**Kick-off: 100 W servo motor for small positioning tables**

A drives company wants to sell a motor under its own name to builders of positioning tables. We are to make a small AC servo motor with built-in position sensing, two plugged leads and a shaft coupling, 30,000 a year. It is a middle-priced industrial product: cost counts, but reliability comes first.

**Output.** 0.32 N m continuously at 3000 rpm, 1.28 N m during starts and stops, 4500 rpm at most. The shaft tip must take 88 N sideways and 59 N along the shaft, either way. The axis is level and may turn freely without power.

**Control.** The amplifier gives 200 V three-phase, plus 5 V for the sensing, and reads position over one RS-485 pair. It needs steps of 0.1 degree or finer, and must know the rotor's position well enough to start without hunting.

**Mounting.** A 150 x 150 x 3 mm metal plate with a 30 H7 pilot bore takes a 40 mm square flange. Two M4 cap screws sit diagonally on a 46 mm circle, heads on the motor side. The motor shaft is plain, 8 h6, reaching 25 mm from the mounting face. The table's screw also ends in a plain 8 mm shaft. The coupling must pass through the pilot bore.

**Room and mass.** Apart from the plugs on their leads, rigid parts stay within 100 mm behind the mounting face, 25 mm below and beside the axis, and 45 mm above it. Complete with coupling and plugs, under 600 g.

**Leads.** At least 200 mm free length. The harness takes a four-way plug with 6.3 x 0.8 mm tabs and a nine-way plug, three by three at 4.14 mm pitch.

**Surroundings.** Workshop air up to 40 C; IP44, except at the shaft opening and plugs.

**Our works.** We make small motors. Dedicated tooling is justified, but moulds may have one slide at most, and position sensing must be set by one person with hand tools at a bench.

---

## What the numbers ask for

0.32 N m at 314 rad/s is 100 W. The 88 N at the tip is the main load on the shaft and front bearing. The 3 mm plate is the main way out for heat. The M4 heads on the motor side take two corners of a 40 mm square, so they limit the stator's diameter.

| Choice | Taken | Rejected, and why |
|---|---|---|
| Drive | direct | 3:1 gear: the rotor would turn at 13,500 rpm, and backlash would lie between sensor and screw |
| Stator core | hinged, wound open | closed core: finished coils stand 0.42 mm apart, which leaves a winding needle no lane |
| Magnet | one ring | ten arcs: ten pieces to place and centre under a 0.35 mm air gap |
| Encoder | disc on the motor shaft | unit with its own bearings: two more 6 mm bearings would use all 12 mm of spare length |
| Coupling | one-piece beam | disc type: better under constant reversal, but an assembly of several pieces |

## A stator between two screw heads

An M4 cap head is 7 mm across. The frame's relieved corners have a 3.75 mm radius about the screw's axis, so the head clears by 0.25 mm. With a 36 mm bore, the wall there is 1.2 mm; a 38 mm core would leave 0.2 mm.

The core is 88 sheets of 0.35 mm, 30.8 mm long, round an 18.7 mm rotor. Rated torque needs an air-gap shear of 320 / (π/2 × 18.7² × 30.8) = 0.019 N/mm².

Twelve teeth face ten poles, with one coil on each tooth. The yoke is sheared behind every slot, leaving eleven 0.45 mm hinges and a tie in the locating lug. The tie is parted, the core opens, and 84 turns of 0.27 mm wire go on each tooth in layers. Four 2 ohm coils in series make an 8 ohm phase.

I estimate 0.38 N m per ampere, still to be tested. Rated torque then takes about 0.85 A. At 4500 rpm the voltage generated between two lines is 0.38 / 3 × 471 × √3 = 103 V, well under 200 V.

## Getting the heat out

Cold copper loss is 3 × 0.85² × 8 = 17 W. With warm copper and iron loss I allow 27 W. The wire carries 0.85 / 0.057 = 15 A/mm², so trapped air round the coils is unacceptable. The stator is vacuum potted into the frame. I estimate 108 C in the winding and 92 C at the frame on the given plate.

The core is 0.07 mm larger than the frame's nominal bore. Heating to 130 C loosens it by 36 × 11e-6 × 110 = 0.044 mm, and a bore at the top of H7 by 0.025 mm more. That leaves 0.001 mm, so grip at 130 C isn't shown until the core's own tolerance is set to keep it. The lug stops the core from turning, and the resin bonds it too. PET film wraps each coil side, and moulded insulators hold the wire 1.5 mm off the core's ends.

## A ring magnet on a hot shaft

The ring is glued to a 13.9 mm seat with 0.05 mm of flexible epoxy all round. Peak torque puts only 1280 / (2π × 6.95² × 33.8) = 0.12 MPa on the glue. The danger is the steel growing inside a ring that hardly does. Curing at 120 C sets the glue with the shaft already expanded.

## Shaft loads and a steady disc gap

The bearings are 8 x 19 x 6 in front and 6 x 17 x 6 behind, 52.5 mm between centres. The tip lies 28.5 mm ahead of the front one, which therefore carries 88 × 81 / 52.5 = 136 N. The weakest shaft section is the 7.5 mm undercut beneath its rear edge: 2,420 N mm gives 58 MPa. Even trebled for the notch that is 175 MPa, against some 280 MPa for C45 in rotating bending.

The rear bearing is clamped, so thrust is taken there and the encoder disc keeps its place. The front ring slides against a wave washer at 25 N. At 19 mm it passes the 19.4 mm stator bore, so the armature goes in whole from behind.

## Reading a tenth of a degree

A 1000-line glass disc gives 4000 counts, or 0.09 degree. Three further tracks give commutation at power-up. The disc turns 1 mm from a photo chip that accepts 0.5 to 1.5 mm.

The chip must lie within 0.1 mm of its tracks. Its moulded base therefore slides 0.2 mm each way on an oblong pilot hole, and swings in slots to trim commutation. One person sets it under a test lamp and tightens two screws.

## Leads, earth and splashes

Flying leads keep the large harness plugs out of the motor's envelope. A tongue on the stator's connection board reaches into the power outlet, where resin covers the phase joints and anchors the wires. Earth ends on a tag screwed to bare frame. The encoder lead carries 5 V, 0 V, two data lines and the shield.

The cover's feet bear on the rear bracket and squeeze a 2 mm gasket to 1.6 mm. Rubber bushes close on both leads, nylon washers seal the cover screws, and liquid gasket closes the frame joints.

## The coupling

At 25.4 mm it passes the 30 mm bore. The motor shaft enters 19.5 mm, leaving 12 mm for the screw's end, which is gripped over 8 mm. The beam is 1.8 x 8.2 mm, so peak torque gives 1280 / (1.8 × 8.2² / 6) = 63 MPa. The beam's curvature and the notch at the slit's end raise this further.

## Pieces and how they are made

| Pieces | Material | Process and what it asks |
|---|---|---|
| Frame | 6063-T6 | extruded, constant outline; bored and milled |
| Front and rear brackets | A380 | die cast with draft; bearing seats and spigots turned |
| Laminations | M270-35A | progressive die; welded stack |
| End insulators, cover, cable boss, outlet | PBT-GF30 V0 | moulded; one slide at most |
| Encoder base, emitter ring | PBT-GF30 | moulded |
| Plug hood shells | PA6-GF30 | moulded, two alike |
| Slot liners, labels | PET | die cut |
| Shaft | C45 | turned; seats ground in one holding |
| Disc hub | 6061-T6 | turned; bore and disc seat in one chucking |
| Bearing plate | S355 | stamped, tapped, plated |
| Gasket, bushes | NBR | moulded |
| Boards | FR4 | etched |

Magnet, bearings, washer, shim, disc, chips, connectors, coupling and screws are bought.

## Order of assembly and service

1. Insulate and wind the open core, roll it shut, weld it and solder the connection board.
2. Drop it into the warm frame, wire the outlet and pot round a mandrel.
3. Glue and magnetise the ring, balance the rotor, and press on the front bearing and rear bracket.
4. Fit the front bracket, guide the armature in and tighten two M3 x 55 tie screws.
5. Set the encoder, then add the emitter ring, main board and cover.
6. Test, label, and fit the plugs and coupling.

Four screws free the cover, and a loop in the lead lets it lift to reach the plug inside. The potted stator can't be rewound.

## Check against the brief

| Target | Verdict |
|---|---|
| 0.32 N m at 3000 rpm, 40 C air | to be tested; winding estimated at 108 C, encoder's inner connector not yet fit for the heat |
| 1.28 N m peak | to be tested; coupling rated 1.9 N m |
| 4500 rpm | to be tested; 103 V by the estimated constant |
| 88 N and 59 N | to be tested; shaft at 58 MPa, bearing life open, to be worked out at 136 N |
| 0.1 degree steps | met: 0.09 degree |
| Start without hunting | to be tested; three commutation tracks |
| 200 V, 5 V, RS-485 | voltages to be tested; RS-485 not met yet: the chips are on the main board, but their program waits for the amplifier's protocol |
| Flange, pilot, screws, shaft | met: 40 mm square, 30 h7, two 4.5 mm holes on 46 mm, 8 h6 x 25 |
| Coupling through 30 mm bore | met: 25.4 mm |
| 100 mm behind; 25 mm below and beside; 45 mm above | met: 88, 21 and 36.5 mm |
| Under 600 g | to be tested; estimated 540 g |
| Leads 200 mm, given plugs | met: about 250 mm for the shorter |
| IP44 | to be tested |
| One slide per mould | met: one each for cover and outlet, none for the rest |
| Setting by one person with hand tools | to be tested |
| Middle price at 30,000 a year | not costed; pieces, tooling and winding time must be priced |

Three weak spots remain. A table that reverses at peak torque all day should have a disc coupling instead. The drives company has yet to tell us the duty; unless the beam coupling's maker rates it for that reversing torque, it must be changed. The shaft opening has no seal. The rear bracket lies across the line of the mounting screws, so they must be turned with an angled key in the 47 mm recess.

## A frame that burns, a board that needs its program

The frame may be too hot to touch: 92 C burns skin at a brief touch. A yellow hot-surface label, 20 mm square, therefore sits on top of the frame, and the motor's instructions, still to be written, must have the table's builder guard frame and plate against touch without trapping their heat. The hazard stays open until the drives company agrees to that.

The detector's signals can't travel over one RS-485 pair as they are. The main board therefore carries a microcontroller that turns them into serial data, and an RS-485 transceiver. The encoder takes 5 × 0.1 = 0.5 W. Were all of it lost on the board's 0.002 m² of surface, at 10 W/m²K, the board would stand 0.5 / (0.002 × 10) = 25 C above its surroundings. With 92 C all round that is 117 C. Both chips are bought for 125 C and the detector for 120 C, too thin a margin on estimates: the board must be measured at rated load. The JST GH plug and socket are made for 85 C only, and must give way to a pair for 125 C.

The microcontroller's program is still missing. It must follow the amplifier's protocol, which the drives company has yet to give us, and the motor can't be released without it.

design.py (build123d, millimetres) builds the pieces and their assembly, and ends with product, the parts list, where each made piece names the folder of its shop programs. Its other words: bodies: what moves as one, the first standing still; joins: how the copies of a body hold; joints: a tree, each at 0 in the pose drawn; cables: drawn only; order: each copy with the way it comes from, and how far; show: about six seconds of the product at work; stands: false if it is held, hung or bolted down; mounted: what a wall, door or bench holds; part_of: the larger machine; in_place: wound, tied or threaded where it sits; yearly: how many are made in a year; spec: the ratings, loads, sizes and flows of such a product; drives: what moves each axis; tools: tool points with their payload. Part 1 of 2:

FILE: design.py
"""AC servo motor, 100 W, 40 mm flange, with optical encoder, two leads and a beam coupling.

The motor's pieces are drawn about the shaft: z runs back from the flange face, y points up.
"""

import math

from build123d import *


# Flange: 40 mm servo frame, pilot 30 h7, two M4 screws on PCD 46, shaft 8 h6 x 25
SIZE, FLANGE_T, FLANGE_R = 40, 5, 2
PILOT_D, PILOT_H = 29.99, 2.5
PCD, MOUNT_HOLE = 46, 4.5
MOUNT_ANGLES, TIE_ANGLES = (45, 225), (135, 315)
SHAFT_D, SHAFT_OUT = 7.995, 25
LEAD_IN = 0.3
CAST_DRAFT, POCKET_DRAFT, DRAFT, LONG_DRAFT = 1.5, 6, 1, 0.6

# Frame
FRAME_END, FRAME_R = 52, 3
RELIEF, RELIEF_R, RELIEF_EDGE = 12.5, 3.75, 0.6  # room for the heads of the mounting screws
TIE_HOLE = 3.4
FRAME_BORE, FRAME_NECK = 36, 35.5  # the core stops on the step between them
KEY_ANGLE, KEY_W, KEY_R, KEY_PLAY = 135, 2, 19, 0.3  # a lug on the core and a groove in the frame
WINDOW_W, WINDOW_R, WINDOW_Z = 11.4, 2.2, 46.7  # open to the rear; the connection board's tongue slides into it
PIN_AT, PIN_D, PIN_L, PIN_IN = (11.8, -17.2), 1.5, 8, 5  # a spring pin at each end clocks the bracket and earths it to the frame
EARTH_X, EARTH_Z, EARTH_TAIL_ANGLE = -4.6, 45, -110  # the earth screw, on a bare spot of the frame under the outlet
TAG_RING, TAG_HOLE, TAG_T, TAG_W, TAG_BEND, TAG_EYE = 4.8, 2.7, 0.3, 2.5, 3, 4.2

# Bearings (bore, outside, width, outside of the inner ring) and their preload
FRONT_BEARING, REAR_BEARING = (8, 19, 6, 11.5), (6, 17, 6, 9.5)  # the front one passes through the stator, and leads the rotor in
FRONT_BEARING_Z, REAR_BEARING_Z = 0.5, 53
BALL_D, BALL_PLAY = 3.2, 0.1  # the balls are drawn as one ring
FRONT_SEAT = FRONT_BEARING[1] + 0.02  # G7: the ring slides in it
WAVE_OD, WAVE_ID, WAVE_T, WAVE_HIGH, WAVE_FREE = 18.6, 15.3, 0.25, 1, 1.9  # squeezed by 0.9 to 25 N; drawn 0.2 into the ring that it presses
SHIM_OD, SHIM_ID, SHIM_T = 18.9, 13, 0.2  # DIN 988, 13 x 19 d12; picked from 0.1 to 0.6, it sets the washer's height within 0.1
WAVE_Z = FRONT_BEARING_Z - WAVE_HIGH
SHIM_Z = WAVE_Z - SHIM_T
FRONT_BEARING_END = FRONT_BEARING_Z + FRONT_BEARING[2]
REAR_BEARING_END = REAR_BEARING_Z + REAR_BEARING[2]

# Brackets
SPIGOT_PLAY = 0.03
DISH_D, DISH_DEEP, SHAFT_HOLE = 28, 0.3, 8.5
FRONT_GROOVE = (12, 16, 3.5)  # inner radius, outer radius, z of its floor
REAR_W, REAR_END, REAR_R = 40.6, 56, 9
REAR_BOSS_D, REAR_BOSS_END, REAR_HOLE = 20, 60.5, 13
REAR_FACE, REAR_RING_R = 50.5, 16.6  # the spigot's end and its inside
PLATE_D, PLATE_HOLE, PLATE_T, PLATE_EAR, PLATE_PLAY = 21, 14.5, 2, 2.6, 0.3
PLATE_FLOOR = REAR_BEARING_Z + 0.25  # of the plate's recess; the narrowest bearing (-0.12) still stands proud of it, and is clamped
PLATE_SCREW_R, PLATE_ANGLE, M2_HOLE = 13, 45, 2.4
BASE_SCREW_R, BASE_SCREW_ANGLES = 15, (135, 315)

# Stator: 12 teeth for 10 poles; 84 turns of 0.27 wire on each (50% copper), in star, 8 ohms a phase, 0.38 N m/A warm
# The core opens out flat on eleven thin hinges, is wound in layers tooth by tooth, and is rolled shut and welded at the lug.
TEETH, SHEETS, SHEET_T = 12, 88, 0.35  # the stack is pressed to its length within 0.2, with a sheet more or less
CORE_D, CORE_BORE, CORE_Z = 36.07, 19.4, 12  # the frame's grip lasts to 130 C with its bore at the top of H7
CORE_L = SHEETS * SHEET_T
CORE_END = CORE_Z + CORE_L
TOOTH_W, TOOTH_TIP, TOOTH_ROOT = 2.5, 10.5, 15.7
SLOT_MOUTH, SLOT_R = 1.5, 0.25  # this mouth keeps the cogging under 1% of the rated torque
HALF_PITCH = 180 / TEETH
HINGE_T, HINGE_HOLE, JOINT_W = 0.45, 0.6, 0.02  # the sheared joints are shut, but drawn as hairlines
HINGE_R, LUG_HOLE_R = (rim - HINGE_T - HINGE_HOLE / 2 for rim in (CORE_D / 2, KEY_R))
JOINT_ANGLES = [KEY_ANGLE + 2 * k * HALF_PITCH for k in range(TEETH)]  # the first ends in the lug, on a tie that is parted to open the core
PEG_R, PEG_HOLE, PEG_PLAY, PEG_L = 17, (1.7, 1), 0.1, 1.4
SEAM_R, SEAMS, SEAM_START = 0.35, 4, 37.5  # grooves for the laser seams that hold the stack
# Each side of a coil is wrapped in film: under the shoe, up the tooth, along the yoke, and both ends folded back over the coil.
LINER_T, LINER_FLAP, LINER_LANE = 0.125, 2.3, 0.1
INSULATOR_T, INSULATOR_H, CROWN_R = 1.5, 5, 0.6  # with the film beside it, it keeps the wire 1.5 from the core's end
INSULATOR_END = 17.6
FLANGES = [(CORE_BORE / 2 + 0.05, TOOTH_TIP, 4.2), (TOOTH_ROOT, 16.7, 7.8)]  # from, to along the tooth, and width
LINER_L = CORE_L + 2 * INSULATOR_T
COIL_IN, COIL_OUT, COIL_GAP = TOOTH_TIP + 0.17, TOOTH_ROOT - 0.17, 0.21  # the gap is to the middle of the slot
COIL_LEAD_R, COIL_LEAD_SIDE, COIL_LEAD_D, COIL_LEAD_OUT = 11.6, 1.2, 0.5, 0.4  # the ends are doubled and tinned
WINDING = {"V": (0, 1, 7, 6), "W": (3, 2, 8, 9), "U": (4, 5, 11, 10)}  # teeth from line to star; every second coil is joined backwards
RING_BOARD_D, RING_BOARD_BORE, RING_BOARD_T = 33.2, 20.6, 1
RING_BOARD_Z = CORE_END + INSULATOR_H
TONGUE_W, TONGUE_TOP, PHASE_PAD_YS = 10, 28, (26.4, 24, 26.4)  # it carries the phase joints up into the outlet
COIL_HOLE, PHASE_HOLE = 0.7, 1
# The stator is vacuum potted in the frame, round a mandrel that stops on the frame's ends. The resin covers every joint,
# bonds the core to the frame, and fills the outlet up to its bush, where it anchors the four wires.
RESIN_Z, RESIN_END = CORE_Z - INSULATOR_H, 50.1

# Rotor: one ring magnet, glued on the shaft and magnetised with 10 poles; putty on the lands at its ends balances it
# The glue is a flexible epoxy, cured at 120 C in a centring jig before magnetising, so that the warm shaft can't stretch the ring.
POLES, AIR_GAP, MAGNET_BORE, GLUE_GAP, OVERHANG = 10, 0.35, 14, 0.05, 1.5
MAGNET_D, MAGNET_SEAT = CORE_BORE - 2 * AIR_GAP, MAGNET_BORE - 2 * GLUE_GAP
MAGNET_Z, MAGNET_L = CORE_Z - OVERHANG, CORE_L + 2 * OVERHANG
STOP_D, LAND_L = 15.6, 2
STOP_Z, SEAT_END = MAGNET_Z - LAND_L, MAGNET_Z + MAGNET_L + LAND_L
COLLAR_D, NECK_D, SEAT_OVER, TAIL_D, SHAFT_END = 10.5, 8, 0.005, 5.99, 65.5
UNDERCUT_W, UNDERCUT_DEEP = 1.1, 0.25
CENTRE_D, TAIL_CENTRE, TAIL_THREAD, TAIL_DRILL = 2.5, 3.6, 7.5, 9.5

# Encoder: 1000 lines, read 11 from the axis at the bottom
# The chip is a phased array, which needs no mask: its A and B diodes are interleaved at a quarter of the 69 um pitch, and each other
# signal has a track of its own, with U, V and W 120 electrical degrees apart on the disc. It bears 0.1 off its tracks, and a gap of 0.5 to 1.5.
TRACK_R, DISC_GAP = 11, 1
TRACKS = {"CU": (9.85, 0.25), "CV": (10.2, 0.25), "A and B": (TRACK_R, 1), "Z": (11.8, 0.25), "CW": (12.15, 0.25)}  # radius, width
BASE_D, BASE_T, BASE_PLAY, BASE_SWING = 34.4, 1.8, 0.1, 4  # its slots trim the commutation by 2 degrees each way
BASE_SLIDE = 0.2  # each way along the chip's radius, in an oblong pilot hole: it sets the chip under its tracks
POST_R, POST_D, POST_HOLE, POST_RELIEF, POST_TOP = 16, 4.8, 1.9, (2.3, 0.5), 63.5
RIM_T, RIM_TOP, RIM_ARCS = 1.2, 64.5, ((11, 31), (59, 118), (152, 169), (191, 211), (332, 349))
STUD_X, STUD_Y, STUD_D, STUD_PEG, STUD_HOLE = 5.4, -12.6, 3.2, 1.4, 1.5
DETECTOR_Z, DETECTOR_T, DETECTOR_W, DETECTOR_Y = 61, 0.8, 14.6, (-17.6, -7.5)
CHIP_W, CHIP_T, DIODE_L = 5, 0.9, 1.4
DISC_D, DISC_BORE, DISC_T = 26, 10, 1
DISC_Z = DETECTOR_Z + DETECTOR_T + CHIP_T + DISC_GAP
HUB_BORE, HUB_SLEEVE, HUB_FLANGE, HUB_FLANGE_T, HUB_SEAT = 6, 8.5, 14, 1.2, 9.9
HUB_Z, HUB_FLOOR, HUB_END, HUB_HOLE = REAR_BEARING_END, 66, 67.8, 3.4
RING_D, RING_T, RING_ARM_Z, RING_ARM_W = 29.6, 1.2, 65.3, 6
BOARD_Z, BOARD_T, BOARD_D, BOARD_NOTCH, KEY_HOLE = 70.5, 1, 36.5, 3.7, 3.5
BOARD_TOP = BOARD_Z + BOARD_T
CONTROLLER_AT, TRANSCEIVER_AT, TRANSCEIVER_W = (-8, -6), (8, -6), 3  # on the main board's rear, clear of the lead's loop
LED_D, LED_L, LED_RIM, LED_PITCH, LED_HOLE = 3, 5.2, 3.8, 2.54, 0.9
STRIP_Y, STRIP_PINS, STRIP_PITCH, STRIP_HOLE = -16.3, 8, 1.27, 0.65
STRIP_W, STRIP_PIN, STRIP_SOCKET_H, STRIP_ENTRY = 2.1, 0.4, 4.4, 3
STRIP_NETS = ("GND", "A", "B", "Z", "CU", "CV", "CW", "+5V")  # count, index and commutation tracks
SOCKET_Y, SOCKET_SIZE, LEAD_PLUG_SIZE = 5.5, (9.5, 4, 4.2), (7.5, 5.7, 2.9)  # JST GH, 5 ways
LEAD_NETS, LEAD_PITCH = ("+5V", "DATA-", "DATA+", "GND", "SHIELD"), 1.25

# Encoder cover
COVER_W, COVER_Z, COVER_END, COVER_WALL, COVER_EDGE = 42, 56.8, 88, 2.2, 2
COVER_SCREWS = [(-17, 11), (17, -11), (-11, -17), (11, 17)]
COVER_HOLE, COVER_WAIST, COLUMN_D, TIE_ROOM = 2.7, 71, 5.2, 5.9
NOTCH_W, NOTCH_Z, STEP_Z = 7, 84.5, 77.5
LONG_SEAT, LONG_BORE, FOOT_INSET = 82.2, 5.4, 1.3  # the long screws are sunk; each column has a foot on the bracket
GASKET_W, GASKET_T, GASKET_SEAT = 40.4, 2, 57.6  # stuck in a rebate of the rim, and squeezed by 20% when the feet bear
# The hollow cable boss is moulded apart and welded on
BOSS_X, BOSS_Z, BOSS_W, BOSS_L, BOSS_TOP = -6, 74.6, 21.4, 19.4, 32.5
BOSS_SEAT, BOSS_WALL, BOSS_EDGE, PLINTH, PLINTH_H = 20.5, 1.6, 1.5, 0.3, 3
BOSS_H = BOSS_TOP - BOSS_SEAT
CABLE_D, CABLE_HOLE = 7, 7.4
BUSH_D, BUSH_NECK, BUSH_SQUEEZE = 11, 9, 0.35  # 17% of its wall
COLLAR_H, COLLAR_WALL = 5, 1.2

# Power outlet
OUTLET_Z, WIRE_D, WIRE_PITCH = 46.2, 2, 3.6
OUTLET_FOOT, OUTLET_NECK, OUTLET_HEAD = (25.6, 11.2, 2.2), (15.8, 9.2, 5.5), (17, 11.2, 16.5)  # across, along, top
OUTLET_ROOM, OUTLET_ROOF, EARTH_ROOM = (14.2, 7.2), 1.5, (5.9, 1.3)
OUTLET_SEAM = (14.8, 0.4, 0.3)  # height, width and depth of the line along each side, under its top
OUTLET_SCREW_X, OUTLET_SCREW_L, OUTLET_HOLE, OUTLET_SINK, WIRE_HOLE = 10.5, 6, 2.2, 3.8, 2.2  # flush screws
DIMPLE, DIMPLE_PITCH, DIMPLE_ROWS = (1.8, 1.2, 0.7), 5.2, (11, 13.8)
LOW_DIMPLE = (4, 7)
WIRE_BUSH = (14.8, 7.7, 5)  # squeezed by 15% onto the wires
WIRE_BUSH_H = WIRE_BUSH[2]
WIRE_XS = [(k - 1.5) * WIRE_PITCH for k in range(4)]  # earth, U, W, V
TONGUE_X = WIRE_XS[2]
WIRE_BUSH_Y = OUTLET_HEAD[2] - OUTLET_ROOF - WIRE_BUSH_H

LABEL_L, LABEL_W, LABEL_R, LABEL_T, LABEL_Z, LABEL_Y = 40, 14, 0.5, 0.1, 28.5, 9.3
WARNING_W, WARNING_X, WARNING_Z = 20, -2.5, 22  # hot surface; on the frame's top, between the flange and the outlet

# Beam coupling from a catalogue, bores 8 H7
COUPLING_D, COUPLING_L, COUPLING_BORE, COUPLING_Z = 25.4, 31.5, 8, -37
COUPLING_EDGE, COUPLING_HUB, COUPLING_RELIEF = 0.5, 8, 9
SLIT_W, SLIT_PITCH, SLIT_TURNS, SLIT_START = 0.5, 2.3, 5, 180
SET_SCREW_IN, SET_SCREW_L, SET_SCREW_ANGLES, COUPLING_TURN = 3.8, 8, (0, 120), 83

# Encoder plug: 9 ways at 4.14 (Mini-Universal MATE-N-LOK); y runs from its nose to the cable
PLUG_W, PLUG_L, PLUG_NOSE, PLUG_PITCH, PLUG_RIM = 14, 23.7, 9.5, 4.14, (15.8, 1.6)
HOOD_W, HOOD_Y, HOOD_END, HOOD_WALL = 19.4, 19.6, 40, 1.5
HOOD_COLLAR, HOOD_BACK, HOOD_RAMP = 8.6, 6, (25.5, 28.5)  # half thicknesses, and where they change
HOOD_SCREW_X, HOOD_SCREW_Y, HOOD_RECESS = 6.2, 35.7, 2
HOOD_GRIP, GRIP_RIBS, HOOD_RIB = 0.6, (34.3, 36.7), 1.2  # the end wall and two ribs of each shell bite so far into the cable's jacket
RIM_PLAY = 0.15  # on each side of the plug's rim, in the groove between the front wall and a rib
RIM_Y = HOOD_Y + HOOD_WALL + RIM_PLAY
ENCODER_PINS = [(-1, -1), (0, 1), (-1, 1), (0, -1), (1, -1)]  # in the order of LEAD_NETS

# Power plug: z runs from its mouth to the wires; four tabs 6.3 x 0.8 (DIN 46244)
POWER_PLUG, POWER_WALL, POWER_MOUTH = (22.5, 15.5, 31), 1.2, 13
POWER_PINS = [(-5, 3.3), (-5, -3.3), (5, 3.3), (5, -3.3)]  # earth, U, W, V
MARKER_D, MARKER_GAPS = 4, (8, 4, 1.5, 1.5)  # bare wire between the sleeve and each marker
SLEEVE_D = 7.8  # the sleeve's braid is drawn smooth

# Screws: head diameter and height, and the key of those that have one
PAN_HEADS = {2: (4, 1.6), 2.2: (4.2, 1.8), 2.5: (5, 2.1)}
CAP_HEADS = {2.5: (4.5, 2.5, 2), 3: (5.5, 3, 2.5)}
TIE_L, EARTH_L = 55, 4
HOOD_NUT = (4, 1.6)

# Washers as fitted (outside, bore, height)
TOOTHED_WASHER, SEALING_WASHER = (5.5, 2.7, 0.4), (5, 2.6, 0.5)
EARTH_SEAT = 2 * TOOTHED_WASHER[2] + TAG_T

AXIS_HIGH = COVER_W / 2
MOTOR = Location(Plane(origin=(0, 0, AXIS_HIGH), x_dir=(0, 1, 0), z_dir=(1, 0, 0)))
ENCODER_PLUG_AT = Location((-116.3, -26.2, 2.1), (-16, 3, -13)) * Rot(90, 0, 0)
POWER_PLUG_AT = Location((-137.2, -10.4, 3.7), (-19, 3, 19))

ON_BASE = (Align.CENTER, Align.CENTER, Align.MIN)
UNDER = (Align.CENTER, Align.CENTER, Align.MAX)


def polar(radius, angle):
    return radius * math.cos(math.radians(angle)), radius * math.sin(math.radians(angle))


def level(z):
    return Plane.XY.offset(z)


def slope(angle):
    return math.tan(math.radians(angle))


MOUNT_HOLES = [polar(PCD / 2, a) for a in MOUNT_ANGLES]
TIE_SCREWS = [polar(PCD / 2, a) for a in TIE_ANGLES]
PLATE_SCREWS = [polar(PLATE_SCREW_R, PLATE_ANGLE + a) for a in (0, 180)]
BASE_SCREWS = [polar(BASE_SCREW_R, a) for a in BASE_SCREW_ANGLES]
POSTS = [(POST_R, 0), (-POST_R, 0)]
STUDS = [(STUD_X, STUD_Y), (-STUD_X, STUD_Y)]
STRIP_XS = [(k - (STRIP_PINS - 1) / 2) * STRIP_PITCH for k in range(STRIP_PINS)]
LED_LEGS = [(LED_PITCH / 2, -TRACK_R), (-LED_PITCH / 2, -TRACK_R)]
PHASE_PADS = list(zip(WIRE_XS[1:], PHASE_PAD_YS))
EARTH_PLANE = Plane((EARTH_X, SIZE / 2, EARTH_Z), x_dir=(1, 0, 0), z_dir=(0, 1, 0))
TAG_PLACE = EARTH_PLANE.location * Location((0, 0, TOOTHED_WASHER[2]), EARTH_TAIL_ANGLE)
WIRE_STARTS = [(TAG_PLACE * Pos(TAG_BEND - WIRE_D / 2 - 0.1, 0, TAG_EYE)).position, *[Vector(x, y, RING_BOARD_Z - WIRE_D / 2 - 0.1) for x, y in PHASE_PADS]]
WIRE_ENTRIES = [Vector(x, SIZE / 2 + WIRE_BUSH_Y, OUTLET_Z) for x in WIRE_XS]  # into the bush
SET_SCREW_ZS = (SET_SCREW_IN, COUPLING_L - SET_SCREW_IN)


def half_section(points):
    """The face that a turned shape is revolved from: (radius, z) round its outline."""
    with BuildSketch(Plane.XZ) as section:
        Polygon(*points, align=None)
    return section.sketch


def rounded_polygon(points):
    """A face through (x, y, corner radius)."""
    with BuildSketch() as face:
        Polygon(*[p[:2] for p in points], align=None)
        for x, y, radius in points:
            if radius:
                fillet(face.vertices().sort_by_distance((x, y, 0))[0], radius)
    return face.sketch


def body_outline(width):
    """The rear bracket's outline, or one parallel to it: full corners at the tie screws, rounder ones at the mounting holes."""
    h, grown = width / 2, (width - SIZE) / 2
    return rounded_polygon([(h, h, REAR_R + grown), (-h, h, FRAME_R + grown), (-h, -h, REAR_R + grown), (h, -h, FRAME_R + grown)])


def frame_outline():
    h = SIZE / 2
    half = [(h, -h, FRAME_R), (h, RELIEF, RELIEF_EDGE), (RELIEF, RELIEF, RELIEF_R), (RELIEF, h, RELIEF_EDGE)]
    return rounded_polygon(half + [(-x, -y, r) for x, y, r in half])


def core_key(play=0.0):
    """The lug that keeps the core from turning, or with play its groove."""
    with BuildSketch() as key:
        with PolarLocations(KEY_R - 1.5, 1, KEY_ANGLE):
            RectangleRounded(3 + 2 * play, KEY_W + play, 0.4 + play / 2)
    return key.sketch


def beside_tooth(along, across, side):
    """A point of the slot that lies on +x, measured along and across the tooth on one side of it."""
    c, s = polar(1, HALF_PITCH)
    return along * c + across * s, side * (along * s - across * c)


def slot_points():
    """One slot, on +x, as (x, y, corner radius); its mouth runs into the bore."""
    c, s = polar(1, HALF_PITCH)
    lip = (TOOTH_TIP * s - SLOT_MOUTH / 2) / c
    half = [(CORE_BORE / 2 - 0.6, -SLOT_MOUTH / 2, 0), (*beside_tooth(TOOTH_TIP, lip, -1), 0.2),
            (*beside_tooth(TOOTH_TIP, TOOTH_W / 2, -1), SLOT_R), (*beside_tooth(TOOTH_ROOT, TOOTH_W / 2, -1), SLOT_R)]
    return half + [(TOOTH_ROOT / c, 0, SLOT_R)] + [(x, -y, r) for x, y, r in half[::-1]]


def slotted_ring(outside, bore):
    slot = rounded_polygon(slot_points())
    with BuildSketch() as ring:
        Circle(outside / 2)
        Circle(bore / 2, mode=Mode.SUBTRACT)
        with PolarLocations(0, TEETH, HALF_PITCH):
            add(slot, mode=Mode.SUBTRACT)
    return ring.sketch


def coil_leads(angle):
    """Start and finish of the coil on the tooth at that angle."""
    c, s = polar(1, angle)
    return [(COIL_LEAD_R * c - v * s, COIL_LEAD_R * s + v * c) for v in (-COIL_LEAD_SIDE, COIL_LEAD_SIDE)]


# Housing


def front_groove(top):
    """The cored groove between the front bracket's bearing boss and its spigot."""
    inner, outer, floor = FRONT_GROOVE
    lean = (top - floor) * slope(POCKET_DRAFT)
    with BuildSketch(Plane.XZ) as groove:
        Polygon((inner, floor), (outer, floor), (outer + lean, top), (inner - lean, top), align=None)
        fillet(groove.vertices().group_by(Axis.Y)[0], 0.9)
    return groove.sketch


def make_front_bracket():
    pilot, spigot, seat = PILOT_D / 2, (FRAME_NECK - SPIGOT_PLAY) / 2, FRONT_SEAT / 2
    with BuildPart() as bracket:
        with BuildSketch(level(FLANGE_T)):
            RectangleRounded(SIZE, SIZE, FLANGE_R)
        extrude(amount=-FLANGE_T, taper=CAST_DRAFT)
        revolve(half_section([(0, -PILOT_H + DISH_DEEP), (DISH_D / 2 - DISH_DEEP, -PILOT_H + DISH_DEEP), (DISH_D / 2, -PILOT_H),
                              (pilot - LEAD_IN, -PILOT_H), (pilot, -PILOT_H + LEAD_IN), (pilot, 1), (spigot, 1),
                              (spigot, FRONT_BEARING_END - LEAD_IN), (spigot - LEAD_IN, FRONT_BEARING_END), (0, FRONT_BEARING_END)]), Axis.Z)
        revolve(front_groove(FRONT_BEARING_END), Axis.Z, mode=Mode.SUBTRACT)
        revolve(half_section([(0, -PILOT_H), (SHAFT_HOLE / 2, -PILOT_H), (SHAFT_HOLE / 2, SHIM_Z), (seat, SHIM_Z), (seat, FRONT_BEARING_END - LEAD_IN),
                              (seat + LEAD_IN, FRONT_BEARING_END), (0, FRONT_BEARING_END)]), Axis.Z, mode=Mode.SUBTRACT)
        with Locations(*MOUNT_HOLES):
            Hole(MOUNT_HOLE / 2)
        with Locations(*TIE_SCREWS):
            Hole(3 / 2)  # M3
        with Locations((*PIN_AT, FLANGE_T)):
            Hole(PIN_D / 2, PIN_L - PIN_IN + 0.4)
    return bracket.part


def window_outline():
    """The notch in the frame's top, seen from above; it runs out past the frame's end."""
    with BuildSketch(Plane.ZX.offset(SIZE / 2)) as window:
        with Locations((WINDOW_Z, TONGUE_X)):
            RectangleRounded(2 * (FRAME_END - WINDOW_Z), WINDOW_W, WINDOW_R, align=(Align.MIN, Align.CENTER))
    return window.sketch


def make_frame():
    neck, bore = FRAME_NECK / 2, FRAME_BORE / 2
    with BuildPart() as frame:
        extrude(level(FLANGE_T) * frame_outline(), FRAME_END - FLANGE_T, dir=(0, 0, 1))
        revolve(half_section([(0, FLANGE_T), (neck + LEAD_IN, FLANGE_T), (neck, FLANGE_T + LEAD_IN), (neck, CORE_Z), (bore, CORE_Z),
                              (bore, FRAME_END - LEAD_IN), (bore + LEAD_IN, FRAME_END), (0, FRAME_END)]), Axis.Z, mode=Mode.SUBTRACT)
        with Locations(*TIE_SCREWS):
            Hole(TIE_HOLE / 2, FRAME_END)
        with Locations((*PIN_AT, FLANGE_T), (*PIN_AT, FRAME_END)):
            Cylinder(PIN_D / 2, 2 * PIN_IN, mode=Mode.SUBTRACT)
        extrude(core_key(KEY_PLAY), FRAME_END, mode=Mode.SUBTRACT)
        extrude(window_outline(), amount=-5, mode=Mode.SUBTRACT)
        with Locations(Plane.ZX.offset(SIZE / 2)), Locations((OUTLET_Z, OUTLET_SCREW_X), (OUTLET_Z, -OUTLET_SCREW_X)):
            Hole(2 / 2, 8)  # M2, through into the bore
        with Locations(EARTH_PLANE):
            Hole(2.5 / 2, 5)  # M2.5, likewise
    return frame.part


def plate_outline(play=0.0):
    rim, ear = PLATE_D / 2 + play, PLATE_EAR + play
    with BuildSketch() as outline:
        Circle(rim)
        SlotCenterToCenter(2 * PLATE_SCREW_R, 2 * ear)
        fillet(outline.vertices().filter_by(lambda v: abs(abs(v.Y) - ear) < 0.01 and abs(v.X) < rim), 2 - play)
    return outline.sketch


def rear_hollow(start):
    """The dish in the rear bracket's spigot, and in its floor the recess that centres and clocks the bearing plate."""
    lean = slope(POCKET_DRAFT)
    with BuildPart() as hollow:
        revolve(half_section([(0, start), (REAR_RING_R + (REAR_FACE - start) * lean, start),
                              (REAR_RING_R - (FRAME_END - REAR_FACE) * lean, FRAME_END), (0, FRAME_END)]), Axis.Z)
        extrude(Location((0, 0, FRAME_END), PLATE_ANGLE) * plate_outline(PLATE_PLAY), PLATE_FLOOR - FRAME_END, taper=POCKET_DRAFT)
    return hollow.part


def make_rear_bracket():
    spigot, seat, boss = (FRAME_BORE - SPIGOT_PLAY) / 2, REAR_BEARING[1] / 2, REAR_BOSS_D / 2
    with BuildPart() as bracket:
        extrude(level(FRAME_END) * body_outline(REAR_W), REAR_END - FRAME_END, taper=CAST_DRAFT)
        revolve(half_section([(0, REAR_FACE), (spigot - LEAD_IN, REAR_FACE), (spigot, REAR_FACE + LEAD_IN), (spigot, FRAME_END + 1),
                              (boss, FRAME_END + 1), (boss, REAR_BOSS_END - LEAD_IN), (boss - LEAD_IN, REAR_BOSS_END), (0, REAR_BOSS_END)]), Axis.Z)
        add(rear_hollow(REAR_FACE), mode=Mode.SUBTRACT)
        revolve(half_section([(0, PLATE_FLOOR), (seat + LEAD_IN, PLATE_FLOOR), (seat, PLATE_FLOOR + LEAD_IN), (seat, REAR_BEARING_END),
                              (REAR_HOLE / 2, REAR_BEARING_END), (REAR_HOLE / 2, REAR_BOSS_END), (0, REAR_BOSS_END)]), Axis.Z, mode=Mode.SUBTRACT)
        for places, d in ((TIE_SCREWS, TIE_HOLE), (PLATE_SCREWS, M2_HOLE), (BASE_SCREWS, 2), (COVER_SCREWS, 2.5), ([PIN_AT], PIN_D)):
            with Locations(*places):
                Hole(d / 2, REAR_BOSS_END)
    return bracket.part


def make_bearing_plate():
    with BuildPart() as plate:
        extrude(plate_outline(), PLATE_T)
        Hole(PLATE_HOLE / 2)
        with PolarLocations(PLATE_SCREW_R, 2):
            Hole(2 / 2)  # M2
    return plate.part


def make_warning_label():
    with BuildPart() as label:
        with BuildSketch():
            RectangleRounded(WARNING_W, WARNING_W, LABEL_R)
        extrude(amount=LABEL_T)
    return label.part


def make_label():
    with BuildPart() as label:
        with BuildSketch():
            RectangleRounded(LABEL_L, LABEL_W, LABEL_R)
        extrude(amount=LABEL_T)
    return label.part


# Stator


def lamination_rim():
    with BuildSketch() as rim:
        Circle(CORE_D / 2)
        add(core_key())
        with PolarLocations(CORE_D / 2, SEAMS, SEAM_START):
            Circle(SEAM_R, mode=Mode.SUBTRACT)
    return rim.sketch


def make_lamination():
    with BuildPart() as sheet:
        extrude(lamination_rim() & slotted_ring(SIZE, CORE_BORE), SHEET_T)
        with BuildSketch():
            with PolarLocations(PEG_R, TEETH):
                SlotOverall(*PEG_HOLE, rotation=90)
            with Locations(*[polar(HINGE_R, a) for a in JOINT_ANGLES[1:]]):
                Circle(HINGE_HOLE / 2)
            with PolarLocations((HINGE_R + LUG_HOLE_R) / 2, 1, KEY_ANGLE):
                SlotCenterToCenter(LUG_HOLE_R - HINGE_R, HINGE_HOLE)
            with PolarLocations(TOOTH_ROOT, TEETH, KEY_ANGLE):
                Rectangle(HINGE_R - TOOTH_ROOT, JOINT_W, align=(Align.MIN, Align.CENTER))
        extrude(amount=SHEET_T, mode=Mode.SUBTRACT)
    return sheet.part


def insulator_flanges():
    with BuildSketch() as flanges:
        for start, end, width in FLANGES:
            with Locations(((start + end) / 2, 0)):
                Rectangle(end - start, width)
    return flanges.sketch


def make_end_insulator():
    """On the end of the tooth along +x: a crown for the wire between two flanges, and a peg."""
    with BuildPart() as insulator:
        with Locations((TOOTH_TIP, 0)):
            Box(INSULATOR_END - TOOTH_TIP, TOOTH_W, INSULATOR_T, align=(Align.MIN, Align.CENTER, Align.MIN))
        fillet(insulator.edges().filter_by(Axis.X).group_by(Axis.Z)[-1], CROWN_R)
        extrude(insulator_flanges(), INSULATOR_T)
        extrude(level(INSULATOR_T) * insulator_flanges(), INSULATOR_H - INSULATOR_T, taper=LONG_DRAFT)
        with BuildSketch():
            with Locations((PEG_R, 0)):
                SlotOverall(*[size - PEG_PLAY for size in PEG_HOLE], rotation=90)
        extrude(amount=-PEG_L)
    return insulator.part


def slot_half(along, gap):
    """How far from a tooth's middle a line lies that keeps that gap to the middle of the slot."""
    return along * slope(HALF_PITCH) - gap / polar(1, HALF_PITCH)[0]


def liner_points(inset):
    """The line along a slot liner, that far inside its outer face, beside the tooth along +x: flap, shoe, flank, yoke, flap."""
    tip, root, flank = TOOTH_TIP + inset, TOOTH_ROOT - inset, TOOTH_W / 2 + inset
    (c, s), gap = polar(1, HALF_PITCH), LINER_LANE / 2 + inset
    ends = [TOOTH_TIP + LINER_FLAP * c + inset * s, TOOTH_ROOT - LINER_FLAP * c + inset * s]
    on_lane = [(along, slot_half(along, gap)) for along in (ends[0], tip, root, ends[1])]
    return [*on_lane[:2], (tip, flank), (root, flank), *on_lane[2:]]


def make_slot_liner():
    """The middle of the stack is at z = 0."""
    radii = (0, 1, 1, 1, 1, 0)
    outside = [(x, y, k * SLOT_R) for (x, y), k in zip(liner_points(0), radii)]
    inside = [(x, y, k * (SLOT_R - LINER_T)) for (x, y), k in zip(liner_points(LINER_T), radii)]
    with BuildPart() as liner:
        extrude(rounded_polygon(outside + inside[::-1]), LINER_L / 2, both=True)
    return liner.part


def coil_hull(start, end):
    """A coil's outside, between two places along the tooth; its turns lie as deep over the ends as in the slot."""
    with BuildPart() as hull:
        for along in (start, end):
            half = slot_half(along, COIL_GAP)
            build = half - TOOTH_W / 2 - LINER_T
            with BuildSketch(Plane.YZ.offset(along)):
                RectangleRounded(2 * half, LINER_L + 2 * build, build)
        loft()
        with Locations(*[(x, y, LINER_L / 2 + 0.1) for x, y in coil_leads(0)]):
            Cylinder(COIL_LEAD_D / 2, INSULATOR_H - INSULATOR_T + RING_BOARD_T + COIL_LEAD_OUT - 0.1, align=ON_BASE)
    return hull.part


def make_coil():
    """On the tooth along +x, with the middle of the stack at z = 0."""
    with BuildPart() as coil:
        add(coil_hull(COIL_IN, COIL_OUT))
        Box(SIZE, TOOTH_W + 2 * LINER_T, LINER_L, mode=Mode.SUBTRACT)
    return coil.part


def ring_board_outline():
    with BuildSketch() as outline:
        Circle(RING_BOARD_D / 2)
        with Locations((TONGUE_X, 0)):
            RectangleRounded(TONGUE_W, TONGUE_TOP, 1, align=(Align.CENTER, Align.MIN))
        fillet(outline.vertices().filter_by(lambda v: RING_BOARD_BORE / 2 < v.Y < SIZE / 2), 1)
        Circle(RING_BOARD_BORE / 2, mode=Mode.SUBTRACT)
    return outline.sketch


def make_connection_board():
    with BuildPart() as board:
        extrude(ring_board_outline(), RING_BOARD_T)
        with Locations(*[p for k in range(TEETH) for p in coil_leads(2 * HALF_PITCH * k)]):
            Hole(COIL_HOLE / 2)
        with Locations(*PHASE_PADS):
            Hole(PHASE_HOLE / 2)
    return board.part


def make_potting():
    """All the room that the stator leaves in the frame, the window and the outlet; what soaks into the coils is left off."""
    bore, middle = CORE_BORE / 2, CORE_Z + CORE_L / 2
    with BuildPart() as tooth:
        with Locations((0, 0, middle)):
            add(coil_hull(TOOTH_TIP, TOOTH_ROOT))
        with BuildSketch(level(middle)):
            corners = liner_points(0)[1:-1]
            Polygon(*[(x, -y) for x, y in corners[::3]], *corners[::-3], align=None)
            with Locations((TOOTH_ROOT, 0)):
                Rectangle(INSULATOR_END - TOOTH_ROOT, TOOTH_W, align=(Align.MIN, Align.CENTER))
        extrude(amount=LINER_L / 2, both=True)
        extrude(level(middle) * insulator_flanges(), CORE_L / 2 + INSULATOR_H, both=True)
    with BuildPart() as resin:
        with Locations((0, 0, RESIN_Z)):
            Cylinder(FRAME_NECK / 2, CORE_Z - RESIN_Z, align=ON_BASE)
        with Locations((0, 0, CORE_END)):
            Cylinder(FRAME_BORE / 2, RESIN_END - CORE_END, align=ON_BASE)
        with BuildSketch(level(CORE_Z)):
            with PolarLocations(bore - 0.5, TEETH, HALF_PITCH):
                Rectangle(TOOTH_TIP - bore + 1, SLOT_MOUTH, align=(Align.MIN, Align.CENTER))
                Rectangle(TOOTH_ROOT - bore + 0.5, 2 * LINER_LANE, align=(Align.MIN, Align.CENTER))
        extrude(amount=CORE_L)
        window = extrude(window_outline(), amount=-5, mode=Mode.PRIVATE)
        add(split(window, level(FRAME_END), Keep.BOTTOM, mode=Mode.PRIVATE))
        with Locations((0, 0, RESIN_END)):
            Cylinder(FRAME_BORE / 2, FRAME_END - RESIN_END, align=ON_BASE, mode=Mode.SUBTRACT)
        with Locations((0, SIZE / 2, OUTLET_Z)):
            add(outlet_room(0, WIRE_BUSH_Y))
        Hole(bore, FRAME_END)
        with PolarLocations(0, TEETH):
            add(tooth.part, mode=Mode.SUBTRACT)
        extrude(level(RING_BOARD_Z) * ring_board_outline(), RING_BOARD_T, mode=Mode.SUBTRACT)
        with Locations(TAG_PLACE):
            add(make_earth_tag(), mode=Mode.SUBTRACT)
        with Locations(EARTH_PLANE):
            Cylinder(TOOTHED_WASHER[0] / 2, EARTH_SEAT, align=ON_BASE, mode=Mode.SUBTRACT)
            Cylinder(CAP_HEADS[2.5][0] / 2, EARTH_SEAT + CAP_HEADS[2.5][1], align=ON_BASE, mode=Mode.SUBTRACT)
            Cylinder(2.5 / 2, EARTH_L - EARTH_SEAT, align=UNDER, mode=Mode.SUBTRACT)
        for start, entry in zip(WIRE_STARTS, WIRE_ENTRIES):
            with Locations(Plane(start, z_dir=entry - start)):
                Cylinder(WIRE_D / 2, WIRE_BUSH_Y, align=ON_BASE, mode=Mode.SUBTRACT)
    return resin.part


# Rotor

SHAFT_STEPS = [  # diameter, from, to
    (SHAFT_D, -SHAFT_OUT, FRONT_BEARING_Z - 1), (FRONT_BEARING[0] + SEAT_OVER, FRONT_BEARING_Z - 1, FRONT_BEARING_END),
    (COLLAR_D, FRONT_BEARING_END, STOP_Z), (STOP_D, STOP_Z, MAGNET_Z), (MAGNET_SEAT, MAGNET_Z, SEAT_END), (NECK_D, SEAT_END, REAR_BEARING_Z),
    (REAR_BEARING[0] + SEAT_OVER, REAR_BEARING_Z, REAR_BEARING_END), (TAIL_D, REAR_BEARING_END, SHAFT_END)]
SHAFT_UNDERCUTS = [(FRONT_BEARING[0], FRONT_BEARING_END - UNDERCUT_W), (MAGNET_BORE, MAGNET_Z), (REAR_BEARING[0], REAR_BEARING_Z)]  # seat, from
SHAFT_CHAMFER = 0.4


def make_shaft():
    with BuildPart() as shaft:
        for d, start, end in SHAFT_STEPS:
            with Locations((0, 0, start)):
                Cylinder(d / 2, end - start, align=ON_BASE)
        for z in (-SHAFT_OUT, SEAT_END, SHAFT_END):
            chamfer(shaft.edges().filter_by(GeomType.CIRCLE).filter_by_position(Axis.Z, z - 0.01, z + 0.01).sort_by(SortBy.RADIUS)[-1], SHAFT_CHAMFER)
        for d, z in SHAFT_UNDERCUTS:
            root = d / 2 - UNDERCUT_DEEP
            revolve(half_section([(root, z), (d, z), (d, z + UNDERCUT_W), (root, z + UNDERCUT_W)]), Axis.Z, mode=Mode.SUBTRACT)
        with Locations((0, 0, -SHAFT_OUT)):
            Cone(CENTRE_D / 2, 0, CENTRE_D / 2 / slope(30), align=ON_BASE, mode=Mode.SUBTRACT)
        revolve(half_section([(0, SHAFT_END), (TAIL_CENTRE / 2, SHAFT_END), (1.5, SHAFT_END - 0.5), (1.5, SHAFT_END - TAIL_THREAD), (1.25, SHAFT_END - TAIL_THREAD),
                              (1.25, SHAFT_END - TAIL_DRILL), (0, SHAFT_END - TAIL_DRILL - 1.25 / slope(59))]), Axis.Z, mode=Mode.SUBTRACT)  # M3
    return shaft.part


def make_magnet():
    with BuildPart() as magnet:
        Cylinder(MAGNET_D / 2, MAGNET_L, align=ON_BASE)
        Hole(MAGNET_BORE / 2)
        chamfer(magnet.edges().filter_by(GeomType.CIRCLE), LEAD_IN)
    return magnet.part


def make_ring(outside, bore, width):
    with BuildPart() as ring:
        Cylinder(outside / 2, width, align=ON_BASE)
        Hole(bore / 2)
    return ring.part


def make_spring_pin():
    with BuildPart() as pin:
        Cylinder(PIN_D / 2, PIN_L, align=ON_BASE)
        chamfer(pin.edges().filter_by(GeomType.CIRCLE), 0.15)
        Hole(PIN_D / 2 - 0.3)
        Box(0.18, PIN_D, PIN_L, align=(Align.CENTER, Align.MAX, Align.MIN), mode=Mode.SUBTRACT)
    return pin.part


def make_inner_ring(bore, outside, width, land):
    with BuildPart() as ring:
        add(make_ring(land, bore, width))
        with Locations((0, 0, width / 2)):
            Torus((bore + outside) / 4, (BALL_D + BALL_PLAY) / 2, mode=Mode.SUBTRACT)
    return ring.part


def make_outer_ring(bore, outside, width, land):
    """With its balls and shields, which lie a little below the faces."""
    with BuildPart() as ring:
        Cylinder(outside / 2, width, align=ON_BASE)
        chamfer(ring.edges().filter_by(GeomType.CIRCLE), LEAD_IN)
        Hole(land / 2 + 0.1)
        with Locations((0, 0, width / 2)):
            Torus((bore + outside) / 4, BALL_D / 2)
        with Locations((0, 0, 0), (0, 0, width)):
            Cylinder(0.41 * outside, 0.4, mode=Mode.SUBTRACT)
    return ring.part


def make_wave_washer():
    wave = (WAVE_HIGH + 0.2 - WAVE_T) / 2
    rims = [Edge.make_spline([(*polar(d / 2, a), wave + polar(wave, 3 * a)[0]) for a in range(0, 360, 10)], periodic=True) for d in (WAVE_ID, WAVE_OD)]
    with BuildPart() as washer:
        extrude(Face.make_surface_from_curves(*rims), amount=WAVE_T, dir=(0, 0, 1))
    return washer.part


SLIT_Z = (COUPLING_L - SLIT_TURNS * SLIT_PITCH) / 2  # middle of the slit where it starts


def make_coupling():
    bore, relief, outside = COUPLING_BORE / 2, COUPLING_RELIEF / 2, COUPLING_D / 2
    with BuildPart() as turn:
        with BuildLine():
            Helix(SLIT_PITCH, SLIT_PITCH, outside, center=(0, 0, SLIT_Z))
        with BuildSketch(Plane.XZ):
            with Locations((relief - 0.2, SLIT_Z)):
                Rectangle(outside - relief + 1, SLIT_W, align=(Align.MIN, Align.CENTER))
        sweep(is_frenet=True)
    with BuildPart() as coupling:
        Cylinder(outside, COUPLING_L, align=ON_BASE)
        chamfer(coupling.edges().filter_by(GeomType.CIRCLE), COUPLING_EDGE)
        revolve(half_section([(0, 0), (bore + LEAD_IN, 0), (bore, LEAD_IN), (bore, COUPLING_HUB), (relief, COUPLING_HUB),
                              (relief, COUPLING_L - COUPLING_HUB), (bore, COUPLING_L - COUPLING_HUB), (bore, COUPLING_L - LEAD_IN),
                              (bore + LEAD_IN, COUPLING_L), (0, COUPLING_L)]), Axis.Z, mode=Mode.SUBTRACT)
        for k in range(SLIT_TURNS):
            with Locations(Location((0, 0, k * SLIT_PITCH), SLIT_START)):
                add(turn.part, mode=Mode.SUBTRACT)
        with Locations(*[Location((0, 0, z), a) * Rot(0, 90, 0) for z in SET_SCREW_ZS for a in SET_SCREW_ANGLES]):
            Cylinder(4 / 2, COUPLING_D, align=ON_BASE, mode=Mode.SUBTRACT)  # M4
    return coupling.part


# Encoder


def make_encoder_base():
    floor, rim = REAR_END + BASE_T, RING_D / 2 + BASE_PLAY + RIM_T / 2
    with BuildPart() as base:
        with BuildSketch(level(REAR_END)):
            Circle(BASE_D / 2)
            SlotOverall(REAR_BOSS_D + 2 * BASE_SLIDE, REAR_BOSS_D + BASE_PLAY, rotation=90, mode=Mode.SUBTRACT)
        extrude(amount=BASE_T)
        chamfer(base.faces().sort_by(Axis.Z)[0].inner_wires()[0].edges(), 0.5)
        with BuildSketch(level(REAR_END)):
            with PolarLocations(PLATE_SCREW_R - 2, 2, PLATE_ANGLE):
                SlotCenterToCenter(4, PAN_HEADS[2][0] + 1.9)  # round the plate's screws
            for a in BASE_SCREW_ANGLES:
                SlotArc(CenterArc((0, 0), BASE_SCREW_R, a - BASE_SWING / 2, BASE_SWING, mode=Mode.PRIVATE), M2_HOLE)
        extrude(amount=BASE_T, mode=Mode.SUBTRACT)
        with BuildSketch(level(REAR_END)):
            with Locations(*POSTS):
                Circle(POST_D / 2)
        extrude(amount=POST_TOP - REAR_END, taper=DRAFT)
        with BuildSketch(level(floor)):
            for start, end in RIM_ARCS:
                SlotArc(CenterArc((0, 0), rim, start + 3, end - start - 6, mode=Mode.PRIVATE), RIM_T + 0.1)
        extrude(amount=RIM_TOP - floor, taper=DRAFT)
        with Locations(*[(x, y, floor) for x, y in STUDS]):
            Cylinder(STUD_D / 2, DETECTOR_Z - floor, align=ON_BASE)
            Cylinder(STUD_PEG / 2, DETECTOR_Z + DETECTOR_T + 0.3 - floor, align=ON_BASE)
        with Locations(*POSTS):
            Hole(POST_HOLE / 2, BOARD_Z)
        with Locations(*[(x, y, POST_TOP) for x, y in POSTS]):
            Hole(POST_RELIEF[0] / 2, POST_RELIEF[1])
    return base.part


def make_emitter_ring():
    outside, high = RING_D / 2, BOARD_Z - POST_TOP
    lean = high * slope(LONG_DRAFT)
    with BuildPart() as ring:
        revolve(half_section([(outside - RING_T + lean, POST_TOP), (outside - lean, POST_TOP), (outside, BOARD_Z), (outside - RING_T, BOARD_Z)]), Axis.Z)
        with BuildSketch(level(BOARD_Z)):
            with Locations(*POSTS):
                Circle(POST_D / 2 - 0.05)
        extrude(amount=-high, taper=LONG_DRAFT)
        with BuildSketch(level(BOARD_Z)):
            with Locations((0, -TRACK_R)):
                Circle(RING_ARM_W / 2)
                Rectangle(RING_ARM_W, outside - TRACK_R - 0.6, align=(Align.CENTER, Align.MAX))
        extrude(amount=RING_ARM_Z - BOARD_Z, taper=DRAFT)
        with Locations((0, -TRACK_R, BOARD_Z)):
            CounterBoreHole(LED_D / 2 + 0.05, LED_RIM / 2 + 0.1, 1.2, BOARD_Z - RING_ARM_Z)
        with Locations(*POSTS):
            Hole(M2_HOLE / 2, BOARD_Z + 1)
    return ring.part


HUB_OUTSIDE = [(HUB_SEAT / 2 - LEAD_IN, HUB_END), (HUB_SEAT / 2, HUB_END - LEAD_IN), (HUB_SEAT / 2, DISC_Z), (HUB_FLANGE / 2, DISC_Z),
               (HUB_FLANGE / 2, DISC_Z - HUB_FLANGE_T), (HUB_SLEEVE / 2, DISC_Z - HUB_FLANGE_T), (HUB_SLEEVE / 2, HUB_Z)]
HUB_INSIDE = [(HUB_BORE / 2 + LEAD_IN, HUB_Z), (HUB_BORE / 2, HUB_Z + LEAD_IN), (HUB_BORE / 2, HUB_FLOOR),
              (HUB_HOLE / 2, HUB_FLOOR), (HUB_HOLE / 2, HUB_END)]


def make_disc_hub():
    with BuildPart() as hub:
        revolve(half_section(HUB_OUTSIDE + HUB_INSIDE), Axis.Z)
    return hub.part


def make_code_disc():
    with BuildPart() as disc:
        Cylinder(DISC_D / 2, DISC_T, align=ON_BASE)
        Hole(DISC_BORE / 2)
        chamfer(disc.edges().filter_by(GeomType.CIRCLE), 0.2)
    return disc.part


def detector_outline():
    with BuildSketch() as outline:
        with Locations((0, sum(DETECTOR_Y) / 2)):
            RectangleRounded(DETECTOR_W, DETECTOR_Y[1] - DETECTOR_Y[0], 1)
    return outline.sketch


def make_detector_board():
    with BuildPart() as board:
        extrude(detector_outline(), DETECTOR_T)
        with Locations(*STUDS):
            Hole(STUD_HOLE / 2, 2)
        with Locations(*[(x, STRIP_Y) for x in STRIP_XS]):
            Hole(STRIP_HOLE / 2, 2)
    return board.part


def main_board_outline():
    with BuildSketch() as outline:
        Circle(BOARD_D / 2)
        with Locations(*COVER_SCREWS):
            Circle(BOARD_NOTCH, mode=Mode.SUBTRACT)
    return outline.sketch


def make_main_board():
    with BuildPart() as board:
        extrude(main_board_outline(), BOARD_T)
        Hole(KEY_HOLE / 2)
        with Locations(*POSTS):
            Hole(M2_HOLE / 2)
        with Locations(*[(x, STRIP_Y) for x in STRIP_XS]):
            Hole(STRIP_HOLE / 2)
        with Locations(*LED_LEGS):
            Hole(LED_HOLE / 2)
    return board.part


def make_detector():
    """The motor's axis lies toward +y."""
    with BuildPart() as chip:
        Box(CHIP_W, CHIP_W, CHIP_T, align=ON_BASE)
        for radius, width in TRACKS.values():
            with Locations((0, TRACK_R - radius, CHIP_T)):
                Box(DIODE_L, width, 0.1, align=UNDER, mode=Mode.SUBTRACT)
    return chip.part


def make_chip(width):
    with BuildPart() as chip:
        Box(width, width, CHIP_T, align=ON_BASE)
    return chip.part


def make_emitter():
    with BuildPart() as led:
        Cylinder(LED_D / 2, LED_L, align=UNDER)
        fillet(led.edges().sort_by(Axis.Z)[0], LED_D / 2 - 0.1)
        Cylinder(LED_RIM / 2, 1, align=UNDER)
        with GridLocations(LED_PITCH, 0, 2, 1):
            Box(0.5, 0.5, BOARD_T + 0.8, align=ON_BASE)
    return led.part


def make_pin_strip():
    tail, tip = DETECTOR_Z - 0.8, BOARD_Z - STRIP_SOCKET_H + STRIP_ENTRY
    with BuildPart() as strip:
        with Locations((0, 0, DETECTOR_Z + DETECTOR_T)):
            Box(STRIP_PINS * STRIP_PITCH, STRIP_W, 2.5, align=ON_BASE)
        with Locations(*[(x, 0, tail) for x in STRIP_XS]):
            Box(STRIP_PIN, STRIP_PIN, tip - tail, align=ON_BASE)
    return strip.part


def make_strip_socket():
    with BuildPart() as socket:
        Box(STRIP_PINS * STRIP_PITCH + 0.4, STRIP_W, STRIP_SOCKET_H, align=UNDER)
        with Locations(*[(x, 0) for x in STRIP_XS]):
            Box(STRIP_PIN, STRIP_PIN, BOARD_T + 0.8, align=ON_BASE)
        with Locations(*[(x, 0, -STRIP_SOCKET_H) for x in STRIP_XS]):
            Box(STRIP_PIN, STRIP_PIN, STRIP_ENTRY + 0.6, align=ON_BASE, mode=Mode.SUBTRACT)
            Cone(0.55, 0, 0.8, align=ON_BASE, mode=Mode.SUBTRACT)
    return socket.part


def lead_plug_section(play):
    """Across the lead plug, with the rib that keys it."""
    w, _, h = LEAD_PLUG_SIZE
    with BuildSketch(Plane.XZ) as section:
        with Locations((0, SOCKET_SIZE[2] / 2)):
            Rectangle(w + play, h + play)
            with Locations((0, h / 2)):
                Rectangle(2 + play, 0.6 + play)
    return section.sketch


LEAD_PLUG_Y = 0.8 - SOCKET_SIZE[1] / 2  # the plug's nose, from the socket's middle


def make_lead_socket():
    with BuildPart() as socket:
        Box(*SOCKET_SIZE, align=ON_BASE)
        extrude(Pos(0, LEAD_PLUG_Y) * lead_plug_section(0), SOCKET_SIZE[1], dir=(0, 1, 0), mode=Mode.SUBTRACT)
    return socket.part


def make_lead_plug():
    with BuildPart() as plug:
        extrude(Pos(0, LEAD_PLUG_Y) * lead_plug_section(0), LEAD_PLUG_SIZE[1], dir=(0, 1, 0))
    return plug.part

# Cover and outlets


def cover_notches(grown=0.0):
    """The two notches and the two corner steps in which the cover's screw heads lie, as (face, z of the floor); grown, their backs."""
    (nx, ny), _, (sx, sy), _ = COVER_SCREWS
    r, far = NOTCH_W / 2 + grown, -COVER_W
    step_y = -(SIZE / 2 - REAR_R) + grown
    notch = [(far, ny - r, 0), (nx + r, ny - r, r - 0.5), (nx + r, ny + r, r - 0.5), (far, ny + r, 0)]
    step = [(far, far, 0), (sx + r, far, 0), (sx + r, step_y, r), (far, step_y, 0)]
    return [(rounded_polygon([(k * x, k * y, c) for x, y, c in points]), z - grown)
            for points, z in ((notch, LONG_SEAT if grown else NOTCH_Z), (step, STEP_Z)) for k in (1, -1)]


def cover_room():
    """The hollow of the cover, between its walls, columns and the backs of its notches."""
    deep = COVER_END - COVER_WALL - GASKET_SEAT
    with BuildPart() as room:
        extrude(level(GASKET_SEAT) * body_outline(COVER_W - 2 * COVER_WALL), deep, taper=LONG_DRAFT)
        for face, z in cover_notches(COVER_WALL - 0.2):
            extrude(level(z) * face, COVER_END - z, taper=-DRAFT, mode=Mode.SUBTRACT)
        with Locations(*[(x, y, GASKET_SEAT) for x, y in COVER_SCREWS]):
            Cone(COLUMN_D / 2, COLUMN_D / 2 + deep * slope(LONG_DRAFT), deep, align=ON_BASE, mode=Mode.SUBTRACT)
        with Locations(*[(x, y, COVER_Z) for x, y in TIE_SCREWS]):
            Cylinder(TIE_ROOM / 2, CAP_HEADS[3][1], align=ON_BASE)
    return room.part


BOSS_PLANE = Plane((BOSS_X, BOSS_SEAT, BOSS_Z), x_dir=(1, 0, 0), z_dir=(0, 1, 0))


def boss_seat(play=0.1):
    with BuildSketch(BOSS_PLANE) as seat:
        RectangleRounded(BOSS_W + 2 * (PLINTH + play), BOSS_L + 2 * (PLINTH + play), BOSS_EDGE + PLINTH + play)
    return seat.sketch


def make_encoder_cover():
    with BuildPart() as cover:
        extrude(level(COVER_Z) * body_outline(COVER_W), COVER_END - COVER_Z, taper=LONG_DRAFT)
        fillet(cover.edges().group_by(Axis.Z)[-1], COVER_EDGE)
        for face, z in cover_notches():
            extrude(level(z) * face, COVER_END - z + 1, taper=-DRAFT, mode=Mode.SUBTRACT)
        add(cover_room(), mode=Mode.SUBTRACT)
        waist, flare = COVER_HOLE / 2, (COVER_WAIST - COVER_Z) * slope(LONG_DRAFT)
        with Locations(*COVER_SCREWS):  # a core pin from each end
            add(revolve(half_section([(0, COVER_Z), (waist + flare, COVER_Z), (waist + flare, GASKET_SEAT), (waist, COVER_WAIST),
                                      (waist + flare, 2 * COVER_WAIST - COVER_Z), (0, 2 * COVER_WAIST - COVER_Z)]), Axis.Z, mode=Mode.PRIVATE), mode=Mode.SUBTRACT)
        with Locations(*[(x, y, LONG_SEAT) for x, y in COVER_SCREWS[:2]]):
            Cylinder(LONG_BORE / 2, NOTCH_Z - LONG_SEAT, align=ON_BASE, mode=Mode.SUBTRACT)
        extrude(level(COVER_Z) * body_outline(GASKET_W), GASKET_SEAT - COVER_Z, mode=Mode.SUBTRACT)
        with BuildSketch(level(REAR_END)):
            with Locations(*COVER_SCREWS):
                Circle(COLUMN_D / 2)
                Circle(waist + flare, mode=Mode.SUBTRACT)
            with Locations(*TIE_SCREWS):
                Circle(TIE_ROOM / 2, mode=Mode.SUBTRACT)
            add(body_outline(COVER_W - 2 * (COVER_WALL + FOOT_INSET)), mode=Mode.INTERSECT)
        extrude(amount=GASKET_SEAT - REAR_END)
        extrude(boss_seat(), 2, mode=Mode.SUBTRACT)
        with Locations(BOSS_PLANE):
            Cylinder(BUSH_NECK / 2, 2 * COVER_WALL, mode=Mode.SUBTRACT)
    return cover.part


def make_cover_gasket():
    with BuildPart() as gasket:
        with BuildSketch():
            add(body_outline(GASKET_W))
            add(body_outline(COVER_W - 2 * COVER_WALL), mode=Mode.SUBTRACT)
            with Locations(*TIE_SCREWS):
                Circle(TIE_ROOM / 2, mode=Mode.SUBTRACT)
        extrude(amount=GASKET_T)
    return gasket.part


def make_cable_boss():
    deep = BOSS_H - BOSS_WALL
    with BuildPart() as boss:
        with BuildSketch():
            RectangleRounded(BOSS_W, BOSS_L, BOSS_EDGE)
        extrude(amount=BOSS_H, taper=DRAFT)
        fillet(boss.edges().group_by(Axis.Z)[-1], BOSS_EDGE - 0.3)
        with BuildSketch():
            RectangleRounded(BOSS_W + 2 * PLINTH, BOSS_L + 2 * PLINTH, BOSS_EDGE + PLINTH)
        extrude(amount=PLINTH_H, taper=DRAFT)
        with BuildSketch():
            RectangleRounded(BOSS_W - 2 * BOSS_WALL, BOSS_L - 2 * BOSS_WALL, 0.8)
        extrude(amount=deep, taper=DRAFT, mode=Mode.SUBTRACT)
        grip, lean, mouth = BUSH_D / 2 - BUSH_SQUEEZE, COLLAR_H * slope(LONG_DRAFT), deep - COLLAR_H
        revolve(half_section([(grip, deep), (grip + COLLAR_WALL, deep), (grip + COLLAR_WALL - lean, mouth), (grip + lean + LEAD_IN, mouth),
                              (grip + lean, mouth + LEAD_IN)]), Axis.Z)  # collar that squeezes the bush onto the cable
        Hole(CABLE_HOLE / 2)
    return boss.part


def make_cable_bush():
    top, outside, neck = BOSS_H - BOSS_WALL, BUSH_D / 2, BUSH_NECK / 2
    with BuildPart() as bush:
        revolve(half_section([(CABLE_D / 2, -COVER_WALL), (neck - LEAD_IN, -COVER_WALL), (neck, LEAD_IN - COVER_WALL), (neck, 0), (outside, 0),
                              (outside, top - 0.5), (outside - 0.5, top), (CABLE_D / 2, top)]), Axis.Z)
    return bush.part


def outlet_room(start, end, grown=0.0):
    with BuildPart() as room:
        with BuildSketch(Plane.ZX.offset(start)):
            RectangleRounded(OUTLET_ROOM[1] + 2 * grown, OUTLET_ROOM[0] + 2 * grown, 1.5)
        extrude(amount=end - start, taper=LONG_DRAFT)
    return room.part
